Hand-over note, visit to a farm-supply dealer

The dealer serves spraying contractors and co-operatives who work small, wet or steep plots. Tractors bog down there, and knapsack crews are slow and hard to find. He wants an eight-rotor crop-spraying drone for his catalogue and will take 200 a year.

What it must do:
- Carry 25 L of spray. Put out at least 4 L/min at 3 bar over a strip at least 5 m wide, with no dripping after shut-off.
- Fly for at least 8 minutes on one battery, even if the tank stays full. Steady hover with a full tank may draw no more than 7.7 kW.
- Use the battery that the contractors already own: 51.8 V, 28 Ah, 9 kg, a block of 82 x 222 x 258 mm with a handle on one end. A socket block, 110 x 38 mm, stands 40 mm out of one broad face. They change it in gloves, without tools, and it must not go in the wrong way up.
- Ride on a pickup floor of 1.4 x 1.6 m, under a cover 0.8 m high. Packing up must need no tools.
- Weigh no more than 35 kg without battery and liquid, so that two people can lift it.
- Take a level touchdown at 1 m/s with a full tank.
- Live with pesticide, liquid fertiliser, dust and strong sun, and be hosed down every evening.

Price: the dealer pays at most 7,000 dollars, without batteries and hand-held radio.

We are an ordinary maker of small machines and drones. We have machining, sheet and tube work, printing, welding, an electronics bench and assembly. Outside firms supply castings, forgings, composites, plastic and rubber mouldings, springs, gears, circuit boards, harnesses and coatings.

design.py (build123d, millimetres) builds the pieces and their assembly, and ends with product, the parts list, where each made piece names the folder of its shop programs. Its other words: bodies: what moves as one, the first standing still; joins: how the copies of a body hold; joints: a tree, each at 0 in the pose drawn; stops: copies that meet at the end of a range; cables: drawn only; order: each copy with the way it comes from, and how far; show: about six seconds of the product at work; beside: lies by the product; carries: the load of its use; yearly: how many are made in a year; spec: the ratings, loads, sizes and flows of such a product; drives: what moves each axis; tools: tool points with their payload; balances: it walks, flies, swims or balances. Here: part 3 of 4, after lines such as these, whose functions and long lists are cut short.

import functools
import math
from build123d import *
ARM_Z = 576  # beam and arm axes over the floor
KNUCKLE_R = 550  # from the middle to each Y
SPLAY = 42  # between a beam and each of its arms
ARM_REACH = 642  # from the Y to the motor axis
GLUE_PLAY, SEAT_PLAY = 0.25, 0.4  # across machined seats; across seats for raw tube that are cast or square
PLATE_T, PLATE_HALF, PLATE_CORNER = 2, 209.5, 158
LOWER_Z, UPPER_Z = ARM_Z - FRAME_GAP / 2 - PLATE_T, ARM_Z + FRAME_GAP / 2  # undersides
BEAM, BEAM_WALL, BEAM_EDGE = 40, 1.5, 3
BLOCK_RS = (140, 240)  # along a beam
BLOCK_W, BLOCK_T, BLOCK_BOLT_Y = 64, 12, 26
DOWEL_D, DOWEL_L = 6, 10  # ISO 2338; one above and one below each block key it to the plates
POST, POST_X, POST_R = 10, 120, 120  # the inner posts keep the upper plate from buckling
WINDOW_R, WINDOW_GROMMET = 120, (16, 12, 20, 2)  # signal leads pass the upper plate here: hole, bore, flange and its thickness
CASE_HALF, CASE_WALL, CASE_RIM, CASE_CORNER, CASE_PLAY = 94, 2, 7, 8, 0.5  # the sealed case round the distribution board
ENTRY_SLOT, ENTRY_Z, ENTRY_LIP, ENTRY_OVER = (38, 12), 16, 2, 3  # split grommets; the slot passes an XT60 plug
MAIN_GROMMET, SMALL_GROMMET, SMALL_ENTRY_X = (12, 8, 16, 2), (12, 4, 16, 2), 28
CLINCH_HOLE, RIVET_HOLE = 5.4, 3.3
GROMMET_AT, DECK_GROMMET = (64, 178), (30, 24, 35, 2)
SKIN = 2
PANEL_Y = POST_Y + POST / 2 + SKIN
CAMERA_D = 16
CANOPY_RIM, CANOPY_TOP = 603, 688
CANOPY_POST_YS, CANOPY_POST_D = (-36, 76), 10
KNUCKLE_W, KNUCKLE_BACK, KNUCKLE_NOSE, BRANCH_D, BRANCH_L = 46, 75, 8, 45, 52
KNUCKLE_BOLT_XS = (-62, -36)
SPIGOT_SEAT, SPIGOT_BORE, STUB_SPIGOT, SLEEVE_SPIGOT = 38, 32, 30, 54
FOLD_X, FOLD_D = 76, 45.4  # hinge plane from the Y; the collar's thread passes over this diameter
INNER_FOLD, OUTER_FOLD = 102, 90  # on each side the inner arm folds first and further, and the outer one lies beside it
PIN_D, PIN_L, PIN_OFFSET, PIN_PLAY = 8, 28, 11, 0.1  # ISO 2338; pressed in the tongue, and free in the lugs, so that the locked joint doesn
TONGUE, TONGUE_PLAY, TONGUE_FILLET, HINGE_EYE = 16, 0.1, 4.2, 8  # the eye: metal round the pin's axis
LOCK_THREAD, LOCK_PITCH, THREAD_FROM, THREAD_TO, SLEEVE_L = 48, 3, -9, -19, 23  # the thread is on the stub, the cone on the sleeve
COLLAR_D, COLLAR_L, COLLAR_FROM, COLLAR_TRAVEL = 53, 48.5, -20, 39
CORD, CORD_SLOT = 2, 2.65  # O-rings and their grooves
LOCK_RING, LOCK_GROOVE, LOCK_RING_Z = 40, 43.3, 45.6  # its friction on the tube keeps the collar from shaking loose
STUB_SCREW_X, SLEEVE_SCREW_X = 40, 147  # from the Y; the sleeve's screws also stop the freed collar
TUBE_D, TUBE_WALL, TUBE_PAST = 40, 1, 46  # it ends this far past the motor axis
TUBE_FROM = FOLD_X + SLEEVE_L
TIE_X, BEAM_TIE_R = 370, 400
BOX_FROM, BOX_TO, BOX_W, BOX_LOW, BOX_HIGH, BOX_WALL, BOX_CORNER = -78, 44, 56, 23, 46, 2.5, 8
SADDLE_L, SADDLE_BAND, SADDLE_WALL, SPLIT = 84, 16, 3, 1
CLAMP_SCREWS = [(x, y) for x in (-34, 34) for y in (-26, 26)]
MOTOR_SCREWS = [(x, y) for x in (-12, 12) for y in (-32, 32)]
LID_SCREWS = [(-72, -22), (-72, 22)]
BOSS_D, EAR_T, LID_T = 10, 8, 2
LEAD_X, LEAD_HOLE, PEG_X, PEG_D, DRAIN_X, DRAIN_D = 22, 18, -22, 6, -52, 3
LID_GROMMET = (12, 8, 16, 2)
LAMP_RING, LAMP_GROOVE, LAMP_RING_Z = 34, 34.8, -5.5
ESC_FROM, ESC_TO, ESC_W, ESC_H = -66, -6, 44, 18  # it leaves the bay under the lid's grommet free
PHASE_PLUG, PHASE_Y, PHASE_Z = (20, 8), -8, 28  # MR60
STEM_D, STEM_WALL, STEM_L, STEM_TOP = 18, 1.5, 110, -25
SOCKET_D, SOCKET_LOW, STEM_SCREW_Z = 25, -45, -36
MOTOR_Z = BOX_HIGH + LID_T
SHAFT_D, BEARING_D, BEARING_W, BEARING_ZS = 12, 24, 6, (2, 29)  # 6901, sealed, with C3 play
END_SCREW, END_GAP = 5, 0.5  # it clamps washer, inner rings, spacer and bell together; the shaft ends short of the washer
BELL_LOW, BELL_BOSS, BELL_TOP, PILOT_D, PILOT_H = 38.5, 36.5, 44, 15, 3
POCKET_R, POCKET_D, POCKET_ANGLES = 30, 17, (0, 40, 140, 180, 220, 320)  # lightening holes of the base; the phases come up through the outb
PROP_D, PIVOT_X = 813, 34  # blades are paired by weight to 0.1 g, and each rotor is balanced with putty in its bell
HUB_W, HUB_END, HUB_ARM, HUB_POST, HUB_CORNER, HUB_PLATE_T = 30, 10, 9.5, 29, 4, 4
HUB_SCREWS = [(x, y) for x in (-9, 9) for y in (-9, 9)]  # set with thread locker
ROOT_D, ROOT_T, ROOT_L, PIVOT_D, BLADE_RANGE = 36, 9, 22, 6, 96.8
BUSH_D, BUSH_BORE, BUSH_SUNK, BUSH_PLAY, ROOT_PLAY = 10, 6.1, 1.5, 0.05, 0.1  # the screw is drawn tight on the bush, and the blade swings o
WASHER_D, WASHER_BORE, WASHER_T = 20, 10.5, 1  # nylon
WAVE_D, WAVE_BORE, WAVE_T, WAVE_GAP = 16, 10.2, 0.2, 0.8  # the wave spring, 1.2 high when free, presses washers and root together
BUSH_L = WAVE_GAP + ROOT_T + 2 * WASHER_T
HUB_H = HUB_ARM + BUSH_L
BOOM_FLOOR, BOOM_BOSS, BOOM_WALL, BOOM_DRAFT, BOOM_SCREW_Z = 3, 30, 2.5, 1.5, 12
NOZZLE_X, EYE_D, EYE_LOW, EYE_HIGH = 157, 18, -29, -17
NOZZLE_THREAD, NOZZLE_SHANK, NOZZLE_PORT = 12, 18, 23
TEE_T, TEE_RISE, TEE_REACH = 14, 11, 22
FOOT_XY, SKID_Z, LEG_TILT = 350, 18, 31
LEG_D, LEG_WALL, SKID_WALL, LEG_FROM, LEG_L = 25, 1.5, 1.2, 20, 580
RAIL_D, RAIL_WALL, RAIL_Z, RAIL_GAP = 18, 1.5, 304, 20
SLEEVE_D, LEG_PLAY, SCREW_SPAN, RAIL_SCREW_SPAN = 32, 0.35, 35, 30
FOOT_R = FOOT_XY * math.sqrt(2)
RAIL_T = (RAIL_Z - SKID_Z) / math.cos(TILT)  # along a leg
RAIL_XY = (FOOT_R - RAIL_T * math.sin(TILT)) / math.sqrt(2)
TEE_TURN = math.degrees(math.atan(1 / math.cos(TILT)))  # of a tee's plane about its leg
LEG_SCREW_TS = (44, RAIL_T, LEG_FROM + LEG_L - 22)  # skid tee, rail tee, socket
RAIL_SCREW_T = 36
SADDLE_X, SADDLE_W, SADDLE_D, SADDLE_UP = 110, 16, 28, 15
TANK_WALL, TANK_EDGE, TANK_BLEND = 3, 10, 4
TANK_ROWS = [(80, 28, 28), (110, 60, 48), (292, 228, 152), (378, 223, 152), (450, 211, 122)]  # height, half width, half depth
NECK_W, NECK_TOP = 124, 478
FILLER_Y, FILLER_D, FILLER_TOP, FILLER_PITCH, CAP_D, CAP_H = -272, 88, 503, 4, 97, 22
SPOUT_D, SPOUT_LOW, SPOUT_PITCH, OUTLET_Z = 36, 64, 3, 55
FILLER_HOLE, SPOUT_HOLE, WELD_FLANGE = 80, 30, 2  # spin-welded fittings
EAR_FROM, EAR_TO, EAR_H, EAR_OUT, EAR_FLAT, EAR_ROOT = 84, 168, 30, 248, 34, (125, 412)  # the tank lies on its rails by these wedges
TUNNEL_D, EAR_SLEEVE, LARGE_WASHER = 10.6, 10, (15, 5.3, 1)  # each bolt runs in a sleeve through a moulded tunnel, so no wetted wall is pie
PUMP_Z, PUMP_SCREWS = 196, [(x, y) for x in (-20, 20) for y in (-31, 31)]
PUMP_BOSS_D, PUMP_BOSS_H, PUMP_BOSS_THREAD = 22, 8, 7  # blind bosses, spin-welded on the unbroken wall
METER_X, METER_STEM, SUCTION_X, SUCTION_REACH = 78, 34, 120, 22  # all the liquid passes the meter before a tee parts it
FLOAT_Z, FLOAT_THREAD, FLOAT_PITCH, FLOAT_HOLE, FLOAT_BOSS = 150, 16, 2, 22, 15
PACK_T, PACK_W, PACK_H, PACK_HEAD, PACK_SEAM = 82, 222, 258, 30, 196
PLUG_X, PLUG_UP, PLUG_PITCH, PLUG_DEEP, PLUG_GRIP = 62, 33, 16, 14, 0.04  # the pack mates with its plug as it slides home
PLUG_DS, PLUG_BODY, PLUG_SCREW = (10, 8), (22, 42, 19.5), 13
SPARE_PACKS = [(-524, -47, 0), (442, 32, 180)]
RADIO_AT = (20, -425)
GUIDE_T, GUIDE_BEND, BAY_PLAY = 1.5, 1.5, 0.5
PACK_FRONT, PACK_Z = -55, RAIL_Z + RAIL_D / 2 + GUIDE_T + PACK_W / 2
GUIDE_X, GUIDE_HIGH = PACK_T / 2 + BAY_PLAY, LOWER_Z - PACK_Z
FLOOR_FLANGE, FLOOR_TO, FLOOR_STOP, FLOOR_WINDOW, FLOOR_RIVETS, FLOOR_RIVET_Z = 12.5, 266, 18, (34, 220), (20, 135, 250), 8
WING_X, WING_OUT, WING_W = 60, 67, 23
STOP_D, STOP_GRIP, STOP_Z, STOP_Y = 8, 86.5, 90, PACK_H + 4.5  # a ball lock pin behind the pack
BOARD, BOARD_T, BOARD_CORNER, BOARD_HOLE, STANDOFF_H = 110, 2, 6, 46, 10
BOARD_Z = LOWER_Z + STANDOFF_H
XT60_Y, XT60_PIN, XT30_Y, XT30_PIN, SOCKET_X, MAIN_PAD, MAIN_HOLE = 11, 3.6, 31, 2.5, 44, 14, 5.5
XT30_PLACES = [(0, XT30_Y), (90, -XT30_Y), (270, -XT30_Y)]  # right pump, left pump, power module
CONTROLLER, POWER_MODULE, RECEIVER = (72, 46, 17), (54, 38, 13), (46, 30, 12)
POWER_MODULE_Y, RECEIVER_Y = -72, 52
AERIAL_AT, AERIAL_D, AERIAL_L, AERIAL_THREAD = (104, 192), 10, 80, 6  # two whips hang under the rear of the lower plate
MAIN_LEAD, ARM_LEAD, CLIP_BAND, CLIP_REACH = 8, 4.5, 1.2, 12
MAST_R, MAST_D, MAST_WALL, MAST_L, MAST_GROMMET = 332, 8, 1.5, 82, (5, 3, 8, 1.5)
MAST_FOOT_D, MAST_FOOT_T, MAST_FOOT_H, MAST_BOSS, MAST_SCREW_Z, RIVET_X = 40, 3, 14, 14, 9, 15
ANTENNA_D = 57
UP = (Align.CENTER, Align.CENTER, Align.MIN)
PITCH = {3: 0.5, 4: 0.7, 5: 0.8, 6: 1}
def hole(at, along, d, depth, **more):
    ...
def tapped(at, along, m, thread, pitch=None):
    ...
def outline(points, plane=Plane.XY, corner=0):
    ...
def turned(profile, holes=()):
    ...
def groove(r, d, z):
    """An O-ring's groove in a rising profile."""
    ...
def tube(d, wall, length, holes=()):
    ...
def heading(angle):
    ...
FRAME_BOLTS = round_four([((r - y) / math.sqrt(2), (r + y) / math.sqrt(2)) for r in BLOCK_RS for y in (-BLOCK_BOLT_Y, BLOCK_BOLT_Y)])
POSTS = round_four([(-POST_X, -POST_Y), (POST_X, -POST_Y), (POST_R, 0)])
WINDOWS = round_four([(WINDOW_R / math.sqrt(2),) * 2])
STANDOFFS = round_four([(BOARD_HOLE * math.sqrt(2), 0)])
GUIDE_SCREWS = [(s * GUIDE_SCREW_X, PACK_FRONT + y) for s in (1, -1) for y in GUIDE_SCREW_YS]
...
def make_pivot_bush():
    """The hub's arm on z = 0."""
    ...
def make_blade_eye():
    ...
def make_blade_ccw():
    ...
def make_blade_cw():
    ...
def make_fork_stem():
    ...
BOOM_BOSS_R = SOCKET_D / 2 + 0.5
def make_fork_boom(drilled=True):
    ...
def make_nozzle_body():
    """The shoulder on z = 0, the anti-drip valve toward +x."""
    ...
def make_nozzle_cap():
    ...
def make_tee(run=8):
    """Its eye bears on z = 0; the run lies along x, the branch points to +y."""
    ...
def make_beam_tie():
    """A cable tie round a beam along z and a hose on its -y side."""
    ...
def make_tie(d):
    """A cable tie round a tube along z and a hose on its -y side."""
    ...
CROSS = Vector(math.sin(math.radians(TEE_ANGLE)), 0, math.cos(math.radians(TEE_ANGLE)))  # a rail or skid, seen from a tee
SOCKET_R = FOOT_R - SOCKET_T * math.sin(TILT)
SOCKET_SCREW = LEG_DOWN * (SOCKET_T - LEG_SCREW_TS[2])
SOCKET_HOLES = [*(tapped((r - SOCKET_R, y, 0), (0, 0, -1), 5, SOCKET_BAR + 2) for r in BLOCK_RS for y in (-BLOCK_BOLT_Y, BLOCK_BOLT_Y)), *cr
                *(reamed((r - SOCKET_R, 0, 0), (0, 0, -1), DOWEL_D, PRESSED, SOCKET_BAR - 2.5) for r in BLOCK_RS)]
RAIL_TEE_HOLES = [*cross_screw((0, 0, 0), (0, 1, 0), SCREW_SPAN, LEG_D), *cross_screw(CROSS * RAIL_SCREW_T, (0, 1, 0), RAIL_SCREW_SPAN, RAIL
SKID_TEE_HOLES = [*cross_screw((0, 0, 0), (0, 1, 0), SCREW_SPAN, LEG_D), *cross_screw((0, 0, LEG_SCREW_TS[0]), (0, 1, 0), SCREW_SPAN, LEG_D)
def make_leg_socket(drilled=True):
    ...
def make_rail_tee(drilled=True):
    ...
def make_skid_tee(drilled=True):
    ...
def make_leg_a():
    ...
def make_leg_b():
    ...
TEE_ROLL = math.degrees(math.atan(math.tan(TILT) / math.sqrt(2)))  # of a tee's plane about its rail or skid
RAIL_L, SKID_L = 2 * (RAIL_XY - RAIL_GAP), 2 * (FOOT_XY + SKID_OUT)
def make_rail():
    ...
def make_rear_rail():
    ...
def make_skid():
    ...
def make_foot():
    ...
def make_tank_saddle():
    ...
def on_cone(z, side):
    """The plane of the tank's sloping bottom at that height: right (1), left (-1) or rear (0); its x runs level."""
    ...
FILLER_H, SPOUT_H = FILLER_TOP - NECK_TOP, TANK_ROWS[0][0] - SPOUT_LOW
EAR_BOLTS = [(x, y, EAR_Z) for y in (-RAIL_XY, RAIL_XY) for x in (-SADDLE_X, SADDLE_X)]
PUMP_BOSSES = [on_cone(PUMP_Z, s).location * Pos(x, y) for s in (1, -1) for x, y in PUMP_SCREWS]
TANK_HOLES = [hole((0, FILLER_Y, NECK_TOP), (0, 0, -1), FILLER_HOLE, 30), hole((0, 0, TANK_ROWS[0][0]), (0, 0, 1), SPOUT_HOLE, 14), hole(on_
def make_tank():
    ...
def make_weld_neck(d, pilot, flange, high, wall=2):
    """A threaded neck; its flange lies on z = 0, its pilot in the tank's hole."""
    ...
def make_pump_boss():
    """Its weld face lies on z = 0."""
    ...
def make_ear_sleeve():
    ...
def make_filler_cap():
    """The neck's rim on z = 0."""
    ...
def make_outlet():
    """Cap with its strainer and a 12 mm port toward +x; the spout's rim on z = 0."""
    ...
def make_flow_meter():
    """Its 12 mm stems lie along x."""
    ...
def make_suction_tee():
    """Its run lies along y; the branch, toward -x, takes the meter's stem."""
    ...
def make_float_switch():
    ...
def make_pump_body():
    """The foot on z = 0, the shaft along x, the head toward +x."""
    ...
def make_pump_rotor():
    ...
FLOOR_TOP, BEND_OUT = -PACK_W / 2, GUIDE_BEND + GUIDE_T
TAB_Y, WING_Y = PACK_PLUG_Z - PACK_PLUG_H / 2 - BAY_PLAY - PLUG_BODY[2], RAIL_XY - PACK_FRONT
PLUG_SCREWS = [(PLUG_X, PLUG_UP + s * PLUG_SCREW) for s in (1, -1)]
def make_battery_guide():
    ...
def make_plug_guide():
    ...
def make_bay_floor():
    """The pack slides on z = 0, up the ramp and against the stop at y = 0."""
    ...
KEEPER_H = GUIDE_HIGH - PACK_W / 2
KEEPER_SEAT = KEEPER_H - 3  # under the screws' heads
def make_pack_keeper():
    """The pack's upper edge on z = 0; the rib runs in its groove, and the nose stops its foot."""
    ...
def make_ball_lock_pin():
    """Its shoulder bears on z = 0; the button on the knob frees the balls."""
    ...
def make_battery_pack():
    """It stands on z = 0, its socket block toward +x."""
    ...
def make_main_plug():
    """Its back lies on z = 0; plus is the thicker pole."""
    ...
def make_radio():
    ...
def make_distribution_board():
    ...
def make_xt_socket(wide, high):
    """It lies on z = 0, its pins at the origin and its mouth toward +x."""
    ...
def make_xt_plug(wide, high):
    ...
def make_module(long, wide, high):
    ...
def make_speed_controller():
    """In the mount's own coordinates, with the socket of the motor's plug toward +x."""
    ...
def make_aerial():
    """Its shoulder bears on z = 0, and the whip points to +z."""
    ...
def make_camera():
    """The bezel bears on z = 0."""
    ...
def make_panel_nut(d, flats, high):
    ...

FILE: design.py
def make_lamp():
    """Its rim bears on the tube's end at z = 0."""
    r = (SPIGOT_SEAT - SEAT_PLAY) / 2
    return turned([(0, -10), (r - 0.5, -10), (r, -9), *groove(r, LAMP_GROOVE, LAMP_RING_Z), (r, 0), (TUBE_D / 2 + 1, 0), (TUBE_D / 2 + 1, 6), (17, 9), (12, 9), (11, 7), (9, 10), (5, 12), (0, 12.5)])


MAST_FOOT_OUTSIDE = [(MAST_FOOT_D / 2, 0), (MAST_FOOT_D / 2, MAST_FOOT_T), (MAST_BOSS / 2, MAST_FOOT_T), (MAST_BOSS / 2, MAST_FOOT_H - 1), (MAST_BOSS / 2 - 1, MAST_FOOT_H)]
MAST_FOOT_HOLES = [*(hole((x, 0, 0), (0, 0, 1), RIVET_HOLE, MAST_FOOT_T + 2) for x in (-RIVET_X, RIVET_X)), tapped((0, MAST_BOSS / 2, MAST_SCREW_Z), (0, -1, 0), 3, 4.5)]


def make_mast_foot():
    return turned([*MAST_FOOT_OUTSIDE, (MAST_D / 2 + 0.05, MAST_FOOT_H), (MAST_D / 2 + 0.05, 0)], MAST_FOOT_HOLES)


def make_mast():
    return tube(MAST_D, MAST_WALL, MAST_L)


def make_antenna():
    """The mast ends on z = 0."""
    r = ANTENNA_D / 2
    return turned([(0, 0), (MAST_D / 2 + 0.05, 0), (MAST_D / 2 + 0.05, -10), (6, -10), (7.5, 0), (r - 3, 1), (r, 3), (r, 8), (r - 4, 11), (0, 12)])

def make_grommet(opening, bore, flange, lip, wall=PLATE_T):
    """Its groove takes a plate that lies on z = 0."""
    return turned([(bore / 2, -lip), (flange / 2, -lip), (flange / 2, 0), (opening / 2, 0), (opening / 2, wall), (flange / 2, wall), (flange / 2, wall + lip), (bore / 2, wall + lip)])


def make_arm_entry():
    """Its groove takes a wall that lies on z = 0; each hole grips one lead."""
    long, high = ENTRY_SLOT
    with BuildPart() as entry:
        for z, over, thick in ((-ENTRY_LIP, ENTRY_OVER, ENTRY_LIP), (0, 0, CASE_WALL), (CASE_WALL, ENTRY_OVER, ENTRY_LIP)):
            with BuildSketch(Plane.XY.offset(z)):
                SlotOverall(long + 2 * over, high + 2 * over)
                with Locations(*[(y + pin, 0) for y in (-XT60_Y, XT60_Y) for pin in (-XT60_PIN, XT60_PIN)]):
                    Circle(ARM_LEAD / 2, mode=Mode.SUBTRACT)
            extrude(amount=thick)
    return entry.part


def make_lead_bush():
    """Its flange lies on z = 0."""
    r = (LEAD_HOLE + 0.3) / 2
    return turned([(7, -10), (r - 1, -10), (r, -9), (r, 0), (11, 0), (11, 1.5), (7, 1.5)])


def make_lead_clip():
    """Its legs lie on z = 0 with the screw at the origin; the lead runs along y."""
    with BuildPart() as clip:
        with BuildSketch(Plane.XZ):
            with Locations((CLIP_REACH, 0)):
                Rectangle(CLIP_REACH + 5, 2 * CLIP_BAND, align=(Align.MAX, Align.MIN))
            with Locations((CLIP_REACH, LEAD_UP)):
                Circle(LEAD_UP)
                Circle(MAIN_LEAD / 2, mode=Mode.SUBTRACT)
        extrude(amount=5, both=True)
        Cylinder(2.2, 10, mode=Mode.SUBTRACT)
    return clip.part


# ---------------------------------------------------------------- fasteners
def screw(m, length, head, key, key_deep):
    with BuildPart() as part:
        revolve(outline([(0, -length), (0.39 * m, -length), (m / 2, 0.12 * m - length), (m / 2, 0), *head, (0, head[-1][1])], Plane.XZ), Axis.Z)
        with BuildSketch(Plane.XY.offset(head[-1][1])):
            RegularPolygon(key / 2, 6, major_radius=False)
        extrude(amount=-key_deep, mode=Mode.SUBTRACT)
    return part.part


@functools.cache
def make_cap_screw(m, length):
    r = {3: 5.5, 4: 7, 5: 8.5}[m] / 2
    return screw(m, length, [(r, 0), (r, 0.9 * m), (0.9 * r, m)], m - 1, 0.55 * m)


@functools.cache
def make_button_screw(m, length):
    r, high = {3: 5.7, 4: 7.6, 5: 9.5, 6: 10.5}[m] / 2, 0.55 * m
    return screw(m, length, [(r, 0), (r, 0.15 * high), (0.9 * r, 0.4 * high), (0.7 * r, 0.75 * high), (0.45 * r, high)], {3: 2, 4: 2.5, 5: 3, 6: 4}[m], 0.6 * high)


def make_set_screw():
    with BuildPart() as part:
        revolve(outline([(0, -3), (1.15, -3), (1.5, -2.65), (1.5, 0), (0, 0)], Plane.XZ), Axis.Z)
        with BuildSketch():
            RegularPolygon(0.75, 6, major_radius=False)
        extrude(amount=-1.2, mode=Mode.SUBTRACT)
    return part.part


def make_blind_rivet(grip):
    """As set, with the stump of its mandrel."""
    return turned([(0, -grip - 4.5), (1.45, -grip - 4.5), (1.7, -grip - 3.2), (2.3, -grip - 1.3), (2, -grip - 0.2), (1.6, -grip), (1.6, 0), (3.35, 0), (3.35, 0.45), (2.1, 1.1), (1, 1.3), (1, 0.4), (0, 0.4)])


def make_lock_nut(m=4):
    flats, body, high = {4: (7, 3.2, 5), 5: (8, 4.7, 6.2)}[m]
    with BuildPart() as nut:
        with BuildSketch():
            RegularPolygon(flats / 2, 6, major_radius=False)
        extrude(amount=body)
        Cylinder(flats / 2 - 0.2, high, align=UP)
        Cylinder(m / 2, high, align=UP, mode=Mode.SUBTRACT)
    return nut.part


def make_large_washer():
    d, bore, thick = LARGE_WASHER
    return tube(d, (d - bore) / 2, thick)


def make_clinch_nut():
    return turned([(2, -0.9), (CLINCH_HOLE / 2, -0.9), (CLINCH_HOLE / 2, 0), (3.95, 0), (3.95, 2), (2, 2)])


def make_dowel(d, length):
    return turned([(0, 0), (0.4 * d, 0), (d / 2, 0.1 * d), (d / 2, length - 0.1 * d), (0.4 * d, length), (0, length)])


def make_standoff():
    return tube(4.2, 0.6, STANDOFF_H)


def make_blade_washer():
    return tube(WASHER_D, (WASHER_D - WASHER_BORE) / 2, WASHER_T)


def make_wave_spring():
    rim = lambda d: Edge.make_spline([heading(a) * d / 2 + Vector(0, 0, (WAVE_GAP - WAVE_T) / 2 * (1 + heading(3 * a).X)) for a in range(0, 360, 10)], periodic=True)
    with BuildPart() as spring:
        extrude(Face.make_surface_from_curves(rim(WAVE_BORE), rim(WAVE_D)), WAVE_T, dir=(0, 0, 1))
    return spring.part


def make_o_ring(bore):
    with BuildPart() as ring:
        Torus((bore + CORD) / 2, CORD / 2)
    return ring.part


# ---------------------------------------------------------------- where everything stands
def facing(origin, z, x=None):
    return Plane(origin, x_dir=x, z_dir=z).location


def spot(frame, *point):
    return (frame * Pos(*point)).position


def way(frame, *direction):
    return (spot(frame, *direction) - frame.position).normalized()


WORLD, UNDER = Location(), Rot(180, 0, 0)
CORNERS = [Rot(0, 0, 45 + 90 * k) for k in range(4)]  # rear right, rear left, front left, front right
BEAMS = [c * Pos(0, 0, ARM_Z) for c in CORNERS]
KNUCKLES = [b * Pos(KNUCKLE_R, 0, 0) for b in BEAMS]
HANDS = [-1, 1] * 4  # the side an arm folds to; 1 also turns its rotor anticlockwise
FOLDS = [INNER_FOLD if s > 0 else OUTER_FOLD for s in HANDS]
ARMS = [KNUCKLES[i // 2] * Rot(0, 0, s * SPLAY) for i, s in enumerate(HANDS)]
STUBS = [a * facing((FOLD_X, 0, 0), (1, 0, 0), (0, s, 0)) for a, s in zip(ARMS, HANDS)]
SLEEVES = [a * facing((FOLD_X, 0, 0), (-1, 0, 0), (0, s, 0)) for a, s in zip(ARMS, HANDS)]
LATCHES = [a * Pos(FOLD_X - z, s * x, TONGUE / 2) for a, s, (x, z) in zip(ARMS, HANDS, map(latch_place, FOLDS))]
MOUNTS = [a * Pos(ARM_REACH, 0, 0) for a in ARMS]
MOTORS = [m * Pos(0, 0, MOTOR_Z) for m in MOUNTS]
HUBS = [m * Pos(0, 0, BELL_TOP) * Rot(0, 0, 90) for m in MOTORS]
BUSHES = [h * Rot(0, 0, turn) * Pos(PIVOT_X, 0, HUB_ARM) for h in HUBS for turn in (0, 180)]
PIVOTS = [b * Pos(0, 0, WAVE_GAP + WASHER_T + ROOT_T / 2) for b in BUSHES]
FORKS = [m * Pos(0, 0, STEM_TOP - STEM_L - BOOM_FLOOR) * Rot(0, 0, turn) for m, turn in zip(MOUNTS, (0, 90, 90, 180, 180, 90, 90, 0))]  # all across the line of flight
NOZZLES = [f * Rot(0, 0, turn) * Pos(NOZZLE_X, 0, EYE_LOW) for f in FORKS for turn in (0, 180)]
BOOM_SEAT = BOOM_BOSS_R - 0.1
FORK_TEES = [f * facing((0, BOOM_SEAT, BOOM_SCREW_Z), (0, 1, 0), (-1, 0, 0)) for f in FORKS]
BEAM_TEES = [k * facing((KNUCKLE_BOLT_XS[0], 0, -KNUCKLE_W / 2), (0, 0, -1), (0, -1, 0)) for k in KNUCKLES]
SIDE_TEES = [facing((x, y, LOWER_Z), (0, 0, -1), (0, math.copysign(1, x), 0)) for x, y in BODY_TEES]
LEGS = [c * Pos(FOOT_R, 0, SKID_Z) * Rot(0, -LEG_TILT, 0) for c in CORNERS]
LEG_HANDS = [-1, 1, -1, 1]
SKID_TEES = [leg * Rot(0, 0, 180 - h * TEE_TURN) for leg, h in zip(LEGS, LEG_HANDS)]
RAIL_TEES = [leg * Pos(0, 0, RAIL_T) * Rot(0, 0, 180 + h * TEE_TURN) for leg, h in zip(LEGS, LEG_HANDS)]
LEG_TIES = [leg * Pos(0, 0, RAIL_T + 125) * Rot(0, 0, -90 - h * TEE_TURN) for leg, h in zip(LEGS, LEG_HANDS)]
SOCKETS = [c * Pos(SOCKET_R, 0, LOWER_Z) for c in CORNERS]
SKIDS = [Rot(0, 0, turn) * facing((FOOT_XY, -SKID_L / 2, SKID_Z), (0, 1, 0), (math.cos(math.radians(TEE_ROLL)), 0, math.sin(math.radians(TEE_ROLL)))) for turn in (0, 180)]
RAILS = [Rot(0, 0, turn) * facing((-RAIL_L / 2, -RAIL_XY, RAIL_Z), (1, 0, 0), (0, 1, 0)) for turn in (0, 180)]
PUMPS = [Rot(0, 0, turn) * on_cone(PUMP_Z, 1).location * Pos(0, 0, PUMP_BOSS_H) for turn in (0, 180)]  # one head forward and one aft, so that both inlets face down
PANELS = [Rot(0, 0, 90 * k) * facing((0, -PANEL_Y, ARM_Z), (0, -1, 0), (1, 0, 0)) for k in range(4)]
BOARD_AT = Pos(0, 0, BOARD_Z) * Rot(0, 0, 45)
XT60S = [BOARD_AT * Rot(0, 0, 90 * (i // 2)) * Pos(SOCKET_X, s * XT60_Y, BOARD_T) for i, s in enumerate(HANDS)]
XT30S = [BOARD_AT * Rot(0, 0, turn) * Pos(SOCKET_X, y, BOARD_T) for turn, y in XT30_PLACES]
DECK = UPPER_Z + PLATE_T
HATCH_TOP = DECK + PLATE_T
CASE_AT = Pos(0, 0, LOWER_Z + PLATE_T)
WHIPS = [Pos(x, y, LOWER_Z) * UNDER for x, y in AERIALS]
PHASES = [m * Pos(ESC_TO - 15, PHASE_Y, PHASE_Z) for m in MOUNTS]
SUCTION_AT = Pos(SUCTION_X, 0, OUTLET_Z - 1)
MAST_AT = BEAMS[1] * Pos(MAST_R, 0, BEAM / 2)
MAST_ON = MAST_AT * Pos(0, 0, MAST_GROMMET[-1])
BAY = Pos(0, PACK_FRONT, PACK_Z)
FLOOR_RIVETS_AT = [BAY * facing((s * (GUIDE_X + GUIDE_T), y, FLOOR_TOP - FLOOR_RIVET_Z), (s, 0, 0)) for s in (1, -1) for y in FLOOR_RIVETS]
WINGS = [(s * WING_X, RAIL_XY) for s in (1, -1)]
STOP_AT = BAY * facing((-GUIDE_X - GUIDE_T, STOP_Y, STOP_Z), (-1, 0, 0), (0, 0, 1))
CLIPS = [facing((s * POST / 2, POST_R, ARM_Z), (s, 0, 0), (0, 0, 1)) for s in (-1, 1)]  # plus, minus
FLOAT_AT = on_cone(FLOAT_Z, 0).location
PACKS = [facing((0, PACK_FRONT, PACK_Z), (0, 1, 0), (1, 0, 0)), *(Pos(x, y, 0) * Rot(0, 0, turn) for x, y, turn in SPARE_PACKS)]
PLUG_AT = BAY * facing((PLUG_X, TAB_Y, PLUG_UP), (0, 1, 0), (1, 0, 0))
ALONG_ARM = facing((0, 0, 0), (1, 0, 0), (0, 1, 0))
GEAR_SCREWS = [*(t * facing((0, SCREW_SPAN / 2, 0), (0, 1, 0)) for t in RAIL_TEES), *(t * facing((0, SCREW_SPAN / 2, z), (0, 1, 0)) for z in (LEG_SCREW_TS[0], 0) for t in SKID_TEES),
               *(s * facing(SOCKET_SCREW + Vector(0, SCREW_SPAN / 2, 0), (0, 1, 0)) for s in SOCKETS)]
RAIL_SCREWS = [t * facing(CROSS * RAIL_SCREW_T + Vector(0, RAIL_SCREW_SPAN / 2, 0), (0, 1, 0)) for t in RAIL_TEES]


def copies(piece, places):
    return [place * piece for place in places]


def each(frames, *places):
    return [frame * place for frame in frames for place in places]


if __name__ == "__main__":
    assembly = Compound(children=[
        make_tank(),  # Tank-1
        Pos(0, FILLER_Y, NECK_TOP) * make_weld_neck(FILLER_D, FILLER_HOLE, CAP_D - 1, FILLER_H),  # Filler neck-1
        Pos(0, 0, TANK_ROWS[0][0]) * UNDER * make_weld_neck(SPOUT_D, SPOUT_HOLE, SPOUT_D + 6, SPOUT_H),  # Spout-1
        Pos(0, FILLER_Y, FILLER_TOP) * make_filler_cap(),  # Filler cap-1
        Pos(0, 0, SPOUT_LOW) * make_outlet(),  # Outlet-1
        Pos(METER_X, 0, OUTLET_Z - 1) * make_flow_meter(),  # Flow meter-1
        SUCTION_AT * make_suction_tee(),  # Suction tee-1
        FLOAT_AT * make_weld_neck(FLOAT_HOLE + 4, FLOAT_HOLE, FLOAT_HOLE + 12, FLOAT_BOSS, (FLOAT_HOLE - FLOAT_THREAD) / 2),  # Float boss-1
        FLOAT_AT * Pos(0, 0, FLOAT_BOSS) * make_float_switch(),  # Float switch-1
        *copies(make_ear_sleeve(), [Pos(p) for p in EAR_BOLTS]),  # Ear sleeve
        *copies(make_large_washer(), [Pos(p) * Pos(0, 0, EAR_H) for p in EAR_BOLTS]),  # Ear washer
        *copies(make_pump_boss(), PUMP_BOSSES),  # Pump boss
        *copies(make_pump_body(), PUMPS),  # Pump
        *copies(make_pump_rotor(), PUMPS),  # Pump rotor
        *copies(make_cap_screw(4, 10), each(PUMPS, *(Pos(x, y, 4) for x, y in PUMP_SCREWS))),  # Pump screw
        RAILS[0] * make_rail(),  # Rail-1
        RAILS[1] * make_rear_rail(),  # Rear rail-1
        *copies(make_tank_saddle(), [Pos(x - SADDLE_W / 2, y, RAIL_Z) * ALONG_ARM for x, y, _ in EAR_BOLTS]),  # Tank saddle
        *copies(make_cap_screw(5, 70), [Pos(p) * Pos(0, 0, EAR_H + LARGE_WASHER[2]) for p in EAR_BOLTS]),  # Saddle screw
        *copies(make_lock_nut(5), [Pos(x, y, RAIL_Z - SADDLE_D / 2) * UNDER for x, y, _ in EAR_BOLTS]),  # Saddle nut
        *copies(make_rail_tee(), RAIL_TEES),  # Rail tee
        *copies(make_cap_screw(4, 30), RAIL_SCREWS),  # Rail screw
        *copies(make_leg_a(), each(LEGS[1::2], Pos(0, 0, LEG_FROM))),  # Leg A
        *copies(make_leg_b(), each(LEGS[::2], Pos(0, 0, LEG_FROM))),  # Leg B
        *copies(make_skid_tee(), SKID_TEES),  # Skid tee
        *copies(make_skid(), SKIDS),  # Skid
        *copies(make_foot(), each(SKIDS, UNDER, Pos(0, 0, SKID_L))),  # Foot
        *copies(make_leg_socket(), SOCKETS),  # Leg socket
        *copies(make_cap_screw(4, 35), GEAR_SCREWS),  # Leg screw
        *copies(make_tie(LEG_D), LEG_TIES),  # Leg tie
        Pos(0, 0, LOWER_Z) * make_lower_plate(),  # Lower plate-1
        Pos(0, 0, UPPER_Z) * make_upper_plate(),  # Upper plate-1
        *copies(make_root_block(), each(BEAMS, *(Pos(r - BLOCK_T / 2, 0, 0) * ALONG_ARM for r in BLOCK_RS))),  # Root block
        *copies(make_dowel(DOWEL_D, DOWEL_L), [Pos(x, y, ARM_Z + BEAM / 2 - BEAM_WALL - 1) for x, y in DOWELS]),  # Beam dowel
        *copies(make_dowel(DOWEL_D, DOWEL_L), [Pos(x, y, ARM_Z - BEAM / 2 - DOWEL_L - 0.5) for x, y in DOWELS]),  # Socket dowel
        *copies(make_cap_screw(5, 60), [Pos(x, y, DECK) for x, y in FRAME_BOLTS]),  # Frame bolt
        *copies(make_spacer_post(), [Pos(x, y, LOWER_Z + PLATE_T) * Rot(0, 0, 90 * (k // 3)) for k, (x, y) in enumerate(POSTS)]),  # Spacer post
        *copies(make_button_screw(3, 8), [Pos(x, y, z) * flip for z, flip in ((LOWER_Z, UNDER), (DECK, WORLD)) for x, y in POSTS]),  # Post screw
        *copies(make_beam(), [BEAMS[0], *BEAMS[2:]]),  # Beam
        BEAMS[1] * make_antenna_beam(),  # Antenna beam-1
        *copies(make_beam_tie(), each(BEAMS, Pos(BEAM_TIE_R, 0, 0) * ALONG_ARM)),  # Beam tie
        *copies(make_knuckle(), KNUCKLES),  # Knuckle
        *copies(make_cap_screw(4, 70), each(KNUCKLES, Pos(KNUCKLE_BOLT_XS[0], 0, KNUCKLE_W / 2))),  # Knuckle bolt long
        *copies(make_cap_screw(4, 55), each(KNUCKLES, Pos(KNUCKLE_BOLT_XS[1], 0, KNUCKLE_W / 2))),  # Knuckle bolt
        *copies(make_lock_nut(), [*each(BEAM_TEES, Pos(0, 0, TEE_T)), *each(KNUCKLES, Pos(KNUCKLE_BOLT_XS[1], 0, -KNUCKLE_W / 2) * UNDER)]),  # Knuckle nut
        *copies(make_hinge_stub(), STUBS),  # Hinge stub
        *copies(make_button_screw(4, 8), each(ARMS, *(Pos(STUB_SCREW_X, 0, 0) * flip * Pos(0, 0, KNUCKLE_W / 2) for flip in (WORLD, UNDER)))),  # Stub screw
        *copies(make_o_ring(LOCK_RING), each(STUBS, Pos(0, 0, COLLAR_FROM + LOCK_RING_Z))),  # Lock ring
        *copies(make_dowel(PIN_D, PIN_L), [a * Pos(FOLD_X, s * PIN_OFFSET, -PIN_L / 2) for a, s in zip(ARMS, HANDS)]),  # Hinge pin
        *copies(make_inner_hinge_sleeve(), SLEEVES[1::2]),  # Inner hinge sleeve
        *copies(make_outer_hinge_sleeve(), SLEEVES[::2]),  # Outer hinge sleeve
        *copies(make_latch_body(), LATCHES),  # Latch body
        *copies(make_latch_pin(), LATCHES),  # Latch pin
        *copies(make_lock_collar(), each(STUBS, Pos(0, 0, COLLAR_FROM))),  # Lock collar
        *copies(make_arm_tube(), each(ARMS, Pos(TUBE_FROM, 0, 0) * ALONG_ARM)),  # Arm tube
        *copies(make_cap_screw(4, 5), each(ARMS, *(Pos(SLEEVE_SCREW_X, 0, 0) * flip * Pos(0, 0, TUBE_D / 2) for flip in (WORLD, UNDER)))),  # Sleeve screw
        *copies(make_tie(TUBE_D), each(ARMS, Pos(TIE_X, 0, 0) * ALONG_ARM)),  # Arm tie
        *copies(make_lamp(), each(MOUNTS, Pos(TUBE_PAST, 0, 0) * ALONG_ARM)),  # Lamp
        *copies(make_o_ring(LAMP_RING), each(MOUNTS, Pos(TUBE_PAST + LAMP_RING_Z, 0, 0) * ALONG_ARM)),  # Lamp ring
        *copies(make_motor_mount(), MOUNTS),  # Motor mount
        *copies(make_lead_bush(), each(MOUNTS, Pos(LEAD_X, 0, BOX_LOW + BOX_WALL))),  # Lead bush
        *copies(make_mount_cap(), MOUNTS),  # Mount cap
        *copies(make_cap_screw(4, 20), each(MOUNTS, *(Pos(x, y, -SPLIT - EAR_T) * UNDER for x, y in CLAMP_SCREWS))),  # Clamp screw
        *copies(make_speed_controller(), MOUNTS),  # Speed controller
        *copies(make_xt_plug(*PHASE_PLUG), PHASES),  # Motor plug
        *copies(make_mount_lid(), each(MOUNTS, Pos(0, 0, BOX_HIGH))),  # Mount lid
        *copies(make_grommet(*LID_GROMMET), each(MOUNTS, Pos(POCKET_R, 0, BOX_HIGH))),  # Lid grommet
        *copies(make_button_screw(3, 8), each(MOTORS, *(Pos(x, y) for x, y in LID_SCREWS))),  # Lid screw
        *copies(make_cap_screw(4, 30), each(MOUNTS, *(Pos(x, y, BOX_LOW) * UNDER for x, y in MOTOR_SCREWS))),  # Motor screw
        *copies(make_motor_base(), MOTORS),  # Motor base
        *copies(make_stator(), MOTORS),  # Stator
        *copies(make_bearing_outer(), each(MOTORS, *(Pos(0, 0, z) for z in BEARING_ZS))),  # Bearing outer ring
        *copies(make_bearing_inner(), each(MOTORS, *(Pos(0, 0, z) for z in BEARING_ZS))),  # Bearing inner ring
        *copies(make_motor_shaft(), MOTORS),  # Motor shaft
        *copies(make_bearing_spacer(), each(MOTORS, Pos(0, 0, BEARING_ZS[0] + BEARING_W))),  # Bearing spacer
        *copies(make_large_washer(), each(MOTORS, Pos(0, 0, BEARING_ZS[0]) * UNDER)),  # Shaft washer
        *copies(make_button_screw(END_SCREW, 10), each(MOTORS, Pos(0, 0, BEARING_ZS[0] - LARGE_WASHER[2]) * UNDER)),  # Shaft screw
        *copies(make_bell_cap(), MOTORS),  # Bell cap
        *copies(make_magnet_ring(), MOTORS),  # Magnet ring
        *copies(make_propeller_hub(), HUBS),  # Propeller hub
        *copies(make_hub_plate(), each(HUBS, Pos(0, 0, HUB_H))),  # Hub plate
        *copies(make_button_screw(4, 30), each(HUBS, *(Pos(x, y, HUB_H + HUB_PLATE_T) for x, y in HUB_SCREWS))),  # Hub screw
        *copies(make_button_screw(6, 25), each(BUSHES, Pos(0, 0, BUSH_L + HUB_PLATE_T))),  # Blade screw
        *copies(make_pivot_bush(), BUSHES),  # Pivot bush
        *copies(make_wave_spring(), BUSHES),  # Wave spring
        *copies(make_blade_washer(), each(PIVOTS, Pos(0, 0, -ROOT_T / 2 - WASHER_T), Pos(0, 0, ROOT_T / 2))),  # Blade washer
        *copies(make_blade_cw(), [p for k, p in enumerate(PIVOTS) if HANDS[k // 2] < 0]),  # Blade CW
        *copies(make_blade_ccw(), [p for k, p in enumerate(PIVOTS) if HANDS[k // 2] > 0]),  # Blade CCW
        *copies(make_blade_eye(), PIVOTS),  # Blade eye
        *copies(make_fork_stem(), each(FORKS, Pos(0, 0, BOOM_FLOOR))),  # Fork stem
        *copies(make_cap_screw(4, 30), each(MOUNTS, facing((0, -RAIL_SCREW_SPAN / 2, STEM_SCREW_Z), (0, -1, 0)))),  # Stem screw
        *copies(make_fork_boom(), FORKS),  # Fork boom
        *copies(make_tee(6), FORK_TEES),  # Fork tee
        *copies(make_cap_screw(4, 50), each(FORK_TEES, Pos(0, 0, TEE_T))),  # Boom bolt
        *copies(make_lock_nut(), each(FORKS, facing((0, -BOOM_SEAT, BOOM_SCREW_Z), (0, -1, 0)))),  # Boom nut
        *copies(make_nozzle_body(), NOZZLES),  # Nozzle body
        *copies(make_nozzle_cap(), NOZZLES),  # Nozzle cap
        *copies(make_panel_nut(NOZZLE_THREAD, 17, 6), each(NOZZLES, Pos(0, 0, EYE_HIGH - EYE_LOW))),  # Nozzle nut
        *copies(make_tee(8), BEAM_TEES + SIDE_TEES),  # Hose tee
        *copies(make_button_screw(4, 25), [Pos(x, y, LOWER_Z + PLATE_T) for x, y in BODY_TEES]),  # Tee screw
        *copies(make_lock_nut(), each(SIDE_TEES, Pos(0, 0, TEE_T))),  # Tee nut
        BAY * make_plug_guide(),  # Plug guide-1
        BAY * make_battery_guide(),  # Battery guide-1
        BAY * Pos(0, 0, FLOOR_TOP) * make_bay_floor(),  # Bay floor-1
        *copies(make_blind_rivet(2 * GUIDE_T), FLOOR_RIVETS_AT),  # Floor rivet
        *copies(make_button_screw(4, 30), [Pos(x, y, PACK_Z + FLOOR_TOP) for x, y in WINGS]),  # Floor screw
        *copies(make_lock_nut(), [Pos(x, y, RAIL_Z - RAIL_D / 2) * UNDER for x, y in WINGS]),  # Floor nut
        BAY * Pos(0, 0, PACK_W / 2) * make_pack_keeper(),  # Pack keeper-1
        *copies(make_button_screw(4, 12), [Pos(x, y, LOWER_Z - KEEPER_H + KEEPER_SEAT) * UNDER for x, y in KEEPER_BOLTS]),  # Keeper screw
        *copies(make_lock_nut(), [Pos(x, y, LOWER_Z + PLATE_T) for x, y in KEEPER_BOLTS]),  # Keeper nut
        *copies(make_clinch_nut(), [Pos(x, y, LOWER_Z - GUIDE_T) * UNDER for x, y in GUIDE_SCREWS]),  # Guide nut
        *copies(make_button_screw(4, 6), [Pos(x, y, LOWER_Z + PLATE_T) for x, y in GUIDE_SCREWS]),  # Guide screw
        STOP_AT * make_ball_lock_pin(),  # Battery pin-1
        *copies(make_battery_pack(), PACKS),  # Battery pack
        PLUG_AT * make_main_plug(),  # Main plug-1
        *copies(make_button_screw(4, 8), [BAY * facing((x, TAB_Y - GUIDE_T, z), (0, -1, 0)) for x, z in PLUG_SCREWS]),  # Plug screw
        *copies(make_grommet(*DECK_GROMMET), [Pos(x, y, LOWER_Z) for x, y in GROMMETS]),  # Grommet
        *copies(make_grommet(*WINDOW_GROMMET), [Pos(x, y, UPPER_Z) for x, y in WINDOWS]),  # Window grommet
        *copies(make_lead_clip(), CLIPS),  # Lead clip
        CLIPS[0] * Pos(0, 0, 2 * CLIP_BAND) * make_button_screw(4, 25),  # Clip screw-1
        CLIPS[1] * Pos(0, 0, 2 * CLIP_BAND) * make_lock_nut(),  # Clip nut-1
        *copies(make_standoff(), [Pos(x, y, LOWER_Z) for x, y in STANDOFFS]),  # Standoff
        BOARD_AT * make_distribution_board(),  # Distribution board-1
        *copies(make_button_screw(3, 8), [Pos(x, y, BOARD_Z + BOARD_T) for x, y in STANDOFFS]),  # Board screw
        *copies(make_xt_socket(15.5, 8), XT60S),  # XT60 socket
        *copies(make_xt_plug(15.5, 8), XT60S),  # XT60 plug
        *copies(make_xt_socket(10, 5), XT30S),  # XT30 socket
        *copies(make_xt_plug(10, 5), XT30S),  # XT30 plug
        CASE_AT * make_board_case(),  # Board case-1
        *copies(make_arm_entry(), each([CASE_AT], *ARM_ENTRIES)),  # Arm entry

        *copies(make_grommet(*MAIN_GROMMET), each([CASE_AT], *MAIN_ENTRIES)),  # Main entry
        *copies(make_grommet(*SMALL_GROMMET), each([CASE_AT], *SMALL_ENTRIES)),  # Small entry
        Pos(0, 0, UPPER_Z) * make_hatch_gasket(),  # Hatch gasket-1
        Pos(0, 0, DECK) * make_hatch(),  # Hatch-1
        *copies(make_clinch_nut(), [Pos(x, y, UPPER_Z) * UNDER for x, y in HATCH_SCREWS]),  # Hatch nut
        *copies(make_button_screw(4, 8), [Pos(x, y, HATCH_TOP) for x, y in HATCH_SCREWS]),  # Hatch screw
        Pos(0, 0, HATCH_TOP) * make_module(*CONTROLLER),  # Flight controller-1
        Pos(0, POWER_MODULE_Y, HATCH_TOP) * make_module(*POWER_MODULE),  # Power module-1
        Pos(0, RECEIVER_Y, HATCH_TOP) * make_module(*RECEIVER),  # Receiver-1
        *copies(make_aerial(), WHIPS),  # Aerial
        *copies(make_panel_nut(AERIAL_THREAD, 8, 2), [Pos(x, y, LOWER_Z + PLATE_T) for x, y in AERIALS]),  # Aerial nut
        MAST_AT * Pos(0, 0, -BEAM_WALL) * make_grommet(*MAST_GROMMET, BEAM_WALL),  # Mast grommet-1
        MAST_AT * make_mast_foot(),  # Mast foot-1
        *copies(make_blind_rivet(MAST_FOOT_T + BEAM_WALL), [MAST_AT * Pos(x, 0, MAST_FOOT_T) for x in (-RIVET_X, RIVET_X)]),  # Mast rivet
        MAST_AT * facing((0, MAST_BOSS / 2, MAST_SCREW_Z), (0, 1, 0)) * make_set_screw(),  # Mast screw-1
        MAST_ON * make_mast(),  # Mast-1
        MAST_ON * Pos(0, 0, MAST_L) * make_antenna(),  # Antenna-1
        PANELS[0] * make_nose_panel(),  # Nose panel-1
        *copies(make_skirt_panel(), PANELS[1:]),  # Skirt panel
        *copies(make_button_screw(4, 8), each(PANELS, Pos(-POST_X, 0), Pos(POST_X, 0))),  # Panel screw
        PANELS[0] * make_camera(),  # Camera-1
        PANELS[0] * Pos(0, 0, -SKIN) * UNDER * make_panel_nut(CAMERA_D, 20, 4),  # Camera nut-1
        *copies(make_canopy_post(), [Pos(0, y, HATCH_TOP) for y in CANOPY_POST_YS]),  # Canopy post
        *copies(make_button_screw(4, 10), [Pos(0, y, z) * flip for z, flip in ((DECK, UNDER), (CANOPY_TOP, WORLD)) for y in CANOPY_POST_YS]),  # Canopy screw
        make_canopy(),  # Canopy-1
        Pos(*RADIO_AT, 0) * make_radio(),  # Radio-1
    ])


# ---------------------------------------------------------------- the product
EIGHT, FOUR = range(8), range(4)
ABOVE, BELOW = (0, 0, 1), (0, 0, -1)
BLACK, BRIGHT, ORANGE = "black anodised", "clear anodised", "#f4500f plastic"
ALLOY, STRONG, SHEET, CAST = "aluminium 6061-T6", "aluminium 7075-T6", "aluminium 5052-H32", "aluminium A356"


def one(name, i=0):
    return f"{name}-{i + 1}"


def some(name, count, i=0):
    """The copies of the i-th set, where each set has `count`."""
    return [one(name, i * count + k) for k in range(count)]


def thread(male, d, pitch, start, end):
    return {"male": male, "d": d, "pitch": pitch, "from": list(start), "to": list(end)}


def made(name, material, finish, holes=()):
    taps = [thread(False, h["tap"], h.get("pitch") or PITCH[h["tap"]], h["at"], Vector(h["at"]) + Vector(h["along"]) * h["tap_depth"]) for h in holes if "tap" in h]
    return {name: {"folder": name.lower().replace(" ", "_"), "material": material, "finish": finish, **({"threads": taps} if taps else {})}}


def bought(name, what, material, finish, grams, **more):
    return {name: {"bought": what, "material": material, "finish": finish, "grams": grams, **more}}


STOCK_PARTS = {  # every screw without a nylon-insert nut is set with medium thread locker
    "Pump screw": "ISO4762 M4x10", "Saddle screw": "ISO4762 M5x70", "Saddle nut": "ISO7040 M5", "Rail screw": "ISO4762 M4x30", "Leg screw": "ISO4762 M4x35", "Frame bolt": "ISO4762 M5x60", "Post screw": "ISO7380 M3x8",
    "Knuckle bolt long": "ISO4762 M4x70", "Knuckle bolt": "ISO4762 M4x55", "Knuckle nut": "ISO10511 M4", "Stub screw": "ISO7380 M4x8", "Sleeve screw": "ISO4762 M4x5", "Clamp screw": "ISO4762 M4x20",
    "Lid screw": "ISO7380 M3x8", "Motor screw": "ISO4762 M4x30", "Hub screw": "ISO7380 M4x30", "Blade screw": "ISO7380 M6x25", "Stem screw": "ISO4762 M4x30", "Boom bolt": "ISO4762 M4x50", "Boom nut": "ISO10511 M4",
    "Tee screw": "ISO7380 M4x25", "Tee nut": "ISO10511 M4", "Guide nut": "CLINCH M4", "Guide screw": "ISO7380 M4x6", "Clip screw": "ISO7380 M4x25", "Clip nut": "ISO10511 M4", "Standoff": "STANDOFF M3x10", "Board screw": "ISO7380 M3x8",
    "Mast screw": "ISO4026 M3x3", "Panel screw": "ISO7380 M4x8", "Canopy screw": "ISO7380 M4x10", "Beam dowel": "ISO2338 6x10", "Socket dowel": "ISO2338 6x10", "Hinge pin": "ISO2338 8x28",
    "Floor screw": "ISO7380 M4x30", "Floor nut": "ISO10511 M4", "Keeper screw": "ISO7380 M4x12", "Keeper nut": "ISO10511 M4", "Plug screw": "ISO7380 M4x8", "Hatch nut": "CLINCH M4", "Hatch screw": "ISO7380 M4x8",
    "Shaft screw": "ISO7380 M5x10", "Bearing outer ring": "BEARING 6901", "Bearing inner ring": "BEARING 6901"}
MOTOR_KIT = "frameless outrunner motor 8124, 100 KV, 52 V 55 A, rated 3 N m, peak 5 N m, potted windings"
PUMP_UNIT = "brushless motor 52 V 60 W with driver and diaphragm pump head, 2.5 L/min at 3 bar, IP67"
NOZZLE_UNIT = "spray nozzle M12x1 with lock nut, anti-drip and bleed valve, 6 mm push-in port, flat fan 110-0075"
PACK_UNIT = "smart lithium battery in a hard case, 14S 51.8 V 28 Ah 15C, with protection board, thermistor, fuse and switch"
CAMERA_UNIT = "panel camera M16 with nut, 5 V 1 W, IP67"
LATCH_UNIT = "smooth-bodied spring plunger 6 x 15, plain pin 4.8, travel 5, 8 N, stainless"
AERIAL_UNIT = "whip aerial 2.4 GHz with bulkhead nut and coaxial lead, IP67"

PIECES = {
    **made("Tank", "HDPE", "#e6e6f0 plastic", TANK_HOLES),
    **made("Rail", STRONG, BLACK), **made("Rear rail", STRONG, BLACK), **made("Tank saddle", ALLOY, BLACK), **made("Rail tee", CAST, "black paint", RAIL_TEE_HOLES), **made("Leg A", STRONG, BLACK), **made("Leg B", STRONG, BLACK),
    **made("Skid tee", CAST, "black paint", SKID_TEE_HOLES), **made("Skid", ALLOY, BLACK), **made("Leg socket", CAST, "black paint", SOCKET_HOLES),
    **made("Lower plate", ALLOY, BLACK), **made("Upper plate", ALLOY, BLACK), **made("Root block", ALLOY, BLACK), **made("Spacer post", ALLOY, "red anodised", POST_HOLES),
    **made("Beam", ALLOY, BLACK), **made("Antenna beam", ALLOY, BLACK), **made("Knuckle", CAST, "black paint"), **made("Hinge stub", ALLOY, BLACK, STUB_HOLES),
    **made("Inner hinge sleeve", ALLOY, BLACK, SLEEVE_HOLES), **made("Outer hinge sleeve", ALLOY, BLACK, SLEEVE_HOLES),
    **made("Lock collar", ALLOY, BLACK), **bought("Arm tube", "roll-wrapped carbon tube 40 x 1, 589 long, turned and drilled to drawing", "carbon fibre", "black plastic", 112),
    **made("Motor mount", CAST, "black paint", MOUNT_HOLES), **made("Mount cap", CAST, "black paint", CAP_HOLES), **made("Mount lid", ALLOY, BLACK),
    **made("Motor base", ALLOY, BLACK, BASE_HOLES), **made("Motor shaft", "stainless steel 420", "stainless steel", SHAFT_HOLES), **made("Bearing spacer", ALLOY, "aluminium"), **made("Bell cap", ALLOY, BLACK, BELL_HOLES),
    **made("Propeller hub", ALLOY, BRIGHT, [tapped((x, 0, HUB_ARM - BUSH_SUNK), BELOW, PIVOT_D, HUB_ARM - BUSH_SUNK) for x in (-PIVOT_X, PIVOT_X)]), **made("Hub plate", ALLOY, BRIGHT), **made("Pivot bush", "stainless steel 303", "stainless steel"),
    **made("Blade CW", "PA6-GF30", "#55555c plastic"), **made("Blade CCW", "PA6-GF30", "#55555c plastic"), **made("Blade eye", "brass C360", "brass"), **made("Fork stem", ALLOY, BLACK), **made("Fork boom", "PA6-GF30", "black plastic"),
    **made("Battery guide", SHEET, BRIGHT), **made("Plug guide", SHEET, BRIGHT), **made("Bay floor", SHEET, BRIGHT), **made("Pack keeper", "PA12", "white plastic"),
    **made("Distribution board", "FR4", "green"), **made("Board case", "PA12", "black plastic"), **made("Hatch", ALLOY, BLACK), **made("Hatch gasket", "foam", "black rubber"),
    **made("Mast foot", ALLOY, BLACK, MAST_FOOT_HOLES), **made("Mast", ALLOY, BLACK), **made("Nose panel", "ASA", ORANGE), **made("Skirt panel", "ASA", ORANGE), **made("Canopy post", ALLOY, "red anodised", CANOPY_POST_HOLES),
    **made("Canopy", "ASA", ORANGE),
    **{name: {"bought": size, "finish": "stainless steel"} for name, size in STOCK_PARTS.items()},
    **bought("Filler neck", "spin-weld tank neck, thread 88 x 4", "HDPE", "#e6e6f0 plastic", 39, threads=[thread(True, FILLER_D, FILLER_PITCH, (0, 0, FILLER_H), (0, 0, WELD_FLANGE + 2))]),
    **bought("Spout", "spin-weld tank outlet, thread 36 x 3", "HDPE", "#e6e6f0 plastic", 8, threads=[thread(True, SPOUT_D, SPOUT_PITCH, (0, 0, SPOUT_H), (0, 0, WELD_FLANGE))]),
    **bought("Filler cap", "vented tank cap, thread 88 x 4, with EPDM gasket", "PP", "#1b8fe0 plastic", 48, threads=[thread(False, FILLER_D, FILLER_PITCH, (0, 0, 0), (0, 0, 5 - CAP_H))]),
    **bought("Outlet", "tank outlet cap 36 x 3 with EPDM gasket, 50 mesh strainer and a 12 mm push-in port", "PP", "black plastic", 24, threads=[thread(False, SPOUT_D, SPOUT_PITCH, (0, 0, 0), (0, 0, 11))]),
    **bought("Flow meter", "Hall flow meter 0.3 to 6 L/min, 5 V, 12 mm stems", "acetal (POM)", "black plastic", 30),
    **bought("Suction tee", "push-in tee 12 mm, 10 bar", "acetal (POM)", "black plastic", 14),
    **bought("Float boss", "spin-weld tank boss, inside thread M16", "HDPE", "#e6e6f0 plastic", 6, threads=[thread(False, FLOAT_THREAD, FLOAT_PITCH, (0, 0, FLOAT_BOSS), (0, 0, -TANK_WALL))]),
    **bought("Float switch", "side-mount float switch M16 with gasket, 5 V", "PP", "black plastic", 14, threads=[thread(True, FLOAT_THREAD, FLOAT_PITCH, (0, 0, 0), (0, 0, -FLOAT_BOSS - TANK_WALL))]),
    **bought("Ear sleeve", "aluminium round spacer M5 x 30, plain, outside 10", "aluminium", "aluminium", 4.6),
    **{name: {"bought": "large washer ISO7093 M5, 15 x 1, stainless", "material": "stainless steel 304", "finish": "stainless steel", "grams": 1.2} for name in ("Ear washer", "Shaft washer")},
    **bought("Pump boss", "blind spin-weld boss with a moulded-in stainless insert M4", "HDPE", "#e6e6f0 plastic", 3, threads=[thread(False, 4, 0.7, (0, 0, PUMP_BOSS_H), (0, 0, PUMP_BOSS_H - PUMP_BOSS_THREAD))]),
    **bought("Pump", PUMP_UNIT, "PA6-GF30", "black plastic", 260), **bought("Pump rotor", PUMP_UNIT, "aluminium", BLACK, 60),
    **bought("Foot", "rubber ferrule for 25 mm tube", "rubber EPDM", "black rubber", 17),
    **{name: {"bought": "cable tie 4.8 x 200, nylon, 220 N", "material": "PA6", "finish": "black plastic", "grams": 1, "flexible": True} for name in ("Leg tie", "Arm tie", "Beam tie")},
    **bought("Lamp", "LED navigation lamp for 40 mm tube, 5 V 1 W, IP67", "PC", "white plastic", 14),
    **bought("Speed controller", "field-oriented speed controller 52 V 80 A, potted IP67", "aluminium", "dark grey anodised", 85),
    **bought("Stator", MOTOR_KIT, "copper on silicon steel", "copper", 310), **bought("Magnet ring", MOTOR_KIT, "steel and NdFeB", "black paint", 145),
    **bought("Motor plug", "three-pole cable plug MR60-M, 60 A", "PA6", "yellow plastic", 4),
    **bought("Latch body", LATCH_UNIT, "stainless steel 304", "stainless steel", 1.3), **bought("Latch pin", LATCH_UNIT, "stainless steel 304", "stainless steel", 1),
    **bought("Blade washer", "plastic washer M10, 10.5 x 20 x 1, nylon", "PA6", "white plastic", 0.3),
    **bought("Wave spring", "wave spring washer 10 x 16 x 0.2, for 10 mm shaft, 30 N", "stainless spring steel 301", "stainless steel", 0.2, flexible=True),
    **{name: {"bought": f"ORING {bore}x{CORD}", "material": "rubber FKM", "finish": "black rubber"} for name, bore in (("Lock ring", LOCK_RING), ("Lamp ring", LAMP_RING))},
    **bought("Fork tee", "push-in reducing tee 6-8-6 with fixing eye, 10 bar", "acetal (POM)", "black plastic", 8), **bought("Hose tee", "push-in tee 8 mm with fixing eye, 10 bar", "acetal (POM)", "black plastic", 10),
    **bought("Nozzle body", NOZZLE_UNIT, "acetal (POM)", "black plastic", 18, threads=[thread(True, NOZZLE_THREAD, 1, (0, 0, 0), (0, 0, NOZZLE_SHANK))]), **bought("Nozzle cap", NOZZLE_UNIT, "acetal (POM)", "#d8201c plastic", 6),
    **bought("Nozzle nut", NOZZLE_UNIT, "acetal (POM)", "black plastic", 1.2, threads=[thread(False, NOZZLE_THREAD, 1, (0, 0, 0), (0, 0, 6))]),
    **bought("Battery pin", "ball lock pin 8 x 86.5, round handle, stainless, 28 kN double shear", "stainless steel 304", "stainless steel", 50),
    **bought("Battery pack", PACK_UNIT, "ABS", "#c4c7d0 plastic", 9000),
    **bought("Main plug", "two-pole blind-mate battery plug, floating 1 mm, 10 and 8 mm poles, anti-spark, 180 A, 400 A peak", "PA6", "black plastic", 48,
             threads=[thread(False, 4, 0.7, (0, s * PLUG_SCREW, 0), (0, s * PLUG_SCREW, 9)) for s in (1, -1)]),
    **bought("Grommet", "rubber grommet for a 30 mm hole, 30 x 24, 2 mm panel", "rubber", "black rubber", 3.4, flexible=True),
    **bought("Window grommet", "rubber grommet for a 16 mm hole, 16 x 12, 2 mm panel", "rubber", "black rubber", 1.4, flexible=True),
    **bought("Arm entry", "split sealing grommet for a 38 x 12 slot, four 4.5 mm leads, with strain relief, IP65", "rubber EPDM", "black rubber", 3.8, flexible=True),
    **bought("Main entry", "sealing grommet for a 12 mm hole, one 8 mm lead, IP65", "rubber EPDM", "black rubber", 1, flexible=True),
    **bought("Small entry", "split sealing grommet for a 12 mm hole, one 4 mm lead, IP65", "rubber EPDM", "black rubber", 1.1, flexible=True),
    **bought("Lid grommet", "rubber grommet for a 12 mm hole, 12 x 8, 2 mm panel", "rubber", "black rubber", 1, flexible=True),
    **bought("Mast grommet", "rubber grommet for a 5 mm hole, 5 x 3, 1.5 mm panel", "rubber", "black rubber", 0.2, flexible=True),
    **bought("Lead bush", "flanged rubber cable bush for an 18 mm hole, 14 bore, 10 long", "rubber", "black rubber", 1.7, flexible=True),
    **bought("Lead clip", "nylon P-clip 8 mm, 10 wide, M4, black", "PA6", "black plastic", 0.75, flexible=True),
    **bought("Mast rivet", "blind rivet 3.2 x 8, dome, aluminium, grip 3.5 to 5", "aluminium AlMg3.5", "aluminium", 0.4, set=True),
    **bought("Floor rivet", "blind rivet 3.2 x 6, dome, aluminium, grip 1.5 to 3.5", "aluminium AlMg3.5", "aluminium", 0.3, set=True),
    **bought("XT60 socket", "board socket XT60PW-F, 60 A", "PA6", "yellow plastic", 4), **bought("XT60 plug", "cable plug XT60-M, 60 A", "PA6", "yellow plastic", 3.5),
    **bought("XT30 socket", "board socket XT30PW-F, 30 A", "PA6", "yellow plastic", 1.5), **bought("XT30 plug", "cable plug XT30U-M, 30 A", "PA6", "yellow plastic", 1),
    **bought("Flight controller", "sealed crop-spraying flight controller with IMU and barometer, 5 V 5 W, IP67", "aluminium", BLACK, 87),
    **bought("Power module", "sealed power module 11 to 65 V in, 5 V 4 A out, with fuse and voltage sense, IP67", "aluminium", BLACK, 41), **bought("Receiver", "sealed air unit 2.4 GHz: control receiver and video transmitter, 5 V 3 W, IP67", "aluminium", BLACK, 24),
    **bought("Aerial", AERIAL_UNIT, "TPE", "black plastic", 9, threads=[thread(True, AERIAL_THREAD, 0.75, (0, 0, 0), (0, 0, -9))]),
    **bought("Aerial nut", AERIAL_UNIT, "stainless steel 304", "stainless steel", 0.5, threads=[thread(False, AERIAL_THREAD, 0.75, (0, 0, 0), (0, 0, 2))]),
    **bought("Antenna", "GNSS antenna with compass, 5 V", "ABS", "white plastic", 32),
    **bought("Camera", CAMERA_UNIT, "aluminium", BLACK, 14, threads=[thread(True, CAMERA_D, 1, (0, 0, 0), (0, 0, -12))]), **bought("Camera nut", CAMERA_UNIT, "aluminium", BLACK, 2, threads=[thread(False, CAMERA_D, 1, (0, 0, 0), (0, 0, 4))]),
    **bought("Radio", "hand-held ground station with screen, 2.4 GHz", "ABS", "#202228 plastic", 530),
}

ARM_PIECES = {"Hinge pin": 1, "Latch body": 1, "Motor plug": 1, "Arm tube": 1, "Sleeve screw": 2, "Arm tie": 1, "Lamp": 1, "Lamp ring": 1, "Motor mount": 1, "Lead bush": 1, "Lid grommet": 1, "Mount cap": 1, "Clamp screw": 4, "Speed controller": 1, "Mount lid": 1, "Lid screw": 2, "Motor screw": 4, "Motor base": 1,
              "Stator": 1, "Bearing outer ring": 2, "Fork stem": 1, "Stem screw": 1, "Fork boom": 1, "Fork tee": 1, "Boom bolt": 1, "Boom nut": 1, "Nozzle body": 2, "Nozzle cap": 2, "Nozzle nut": 2}
ROTOR_PIECES = {"Bearing inner ring": 2, "Motor shaft": 1, "Bearing spacer": 1, "Shaft washer": 1, "Shaft screw": 1, "Bell cap": 1, "Magnet ring": 1, "Propeller hub": 1, "Hub plate": 1, "Hub screw": 4, "Blade screw": 2, "Pivot bush": 2, "Wave spring": 2, "Blade washer": 4}
BEAM_NAMES = ["Beam-1", "Antenna beam-1", "Beam-2", "Beam-3"]
LEG_NAMES = ["Leg B-1", "Leg A-1", "Leg B-2", "Leg A-2"]
RAIL_NAMES, GUIDE_NAMES = ["Rail-1", "Rear rail-1"], ["Plug guide-1", "Battery guide-1"]
SLEEVE_NAMES = [one("Inner hinge sleeve" if s > 0 else "Outer hinge sleeve", i // 2) for i, s in enumerate(HANDS)]
BLADES = [(f"blade {2 * i + k + 1}", one("Blade CCW" if s > 0 else "Blade CW", i // 2 * 2 + k)) for i, s in enumerate(HANDS) for k in (0, 1)]
UNLOCKED, BLADE_STOW = 360 * COLLAR_TRAVEL / LOCK_PITCH, 88
PARKED = {1: -20, -1: 10}  # by hand: the stowed blades point away from the neighbouring arm


def freed(i, share=1):
    """Collar run back and blades laid along the arm."""
    return {f"lock {i + 1}": UNLOCKED * share, f"blade {2 * i + 1}": BLADE_STOW * share, f"blade {2 * i + 2}": -BLADE_STOW * share}


def stowed(share):
    return {joint: at for i, s in enumerate(HANDS) for joint, at in {**freed(i, share), f"rotor {i + 1}": PARKED[s] * share}.items()}


def folded(hand, share):
    return {f"fold {i + 1}": FOLDS[i] * share for i, s in enumerate(HANDS) if s == hand}


BODIES = {"frame": ["Lower plate-1"], "filler cap": ["Filler cap-1"], **{f"pump {k + 1}": [one("Pump rotor", k)] for k in (0, 1)}, **{body: [copy, one("Blade eye", k)] for k, (body, copy) in enumerate(BLADES)}}
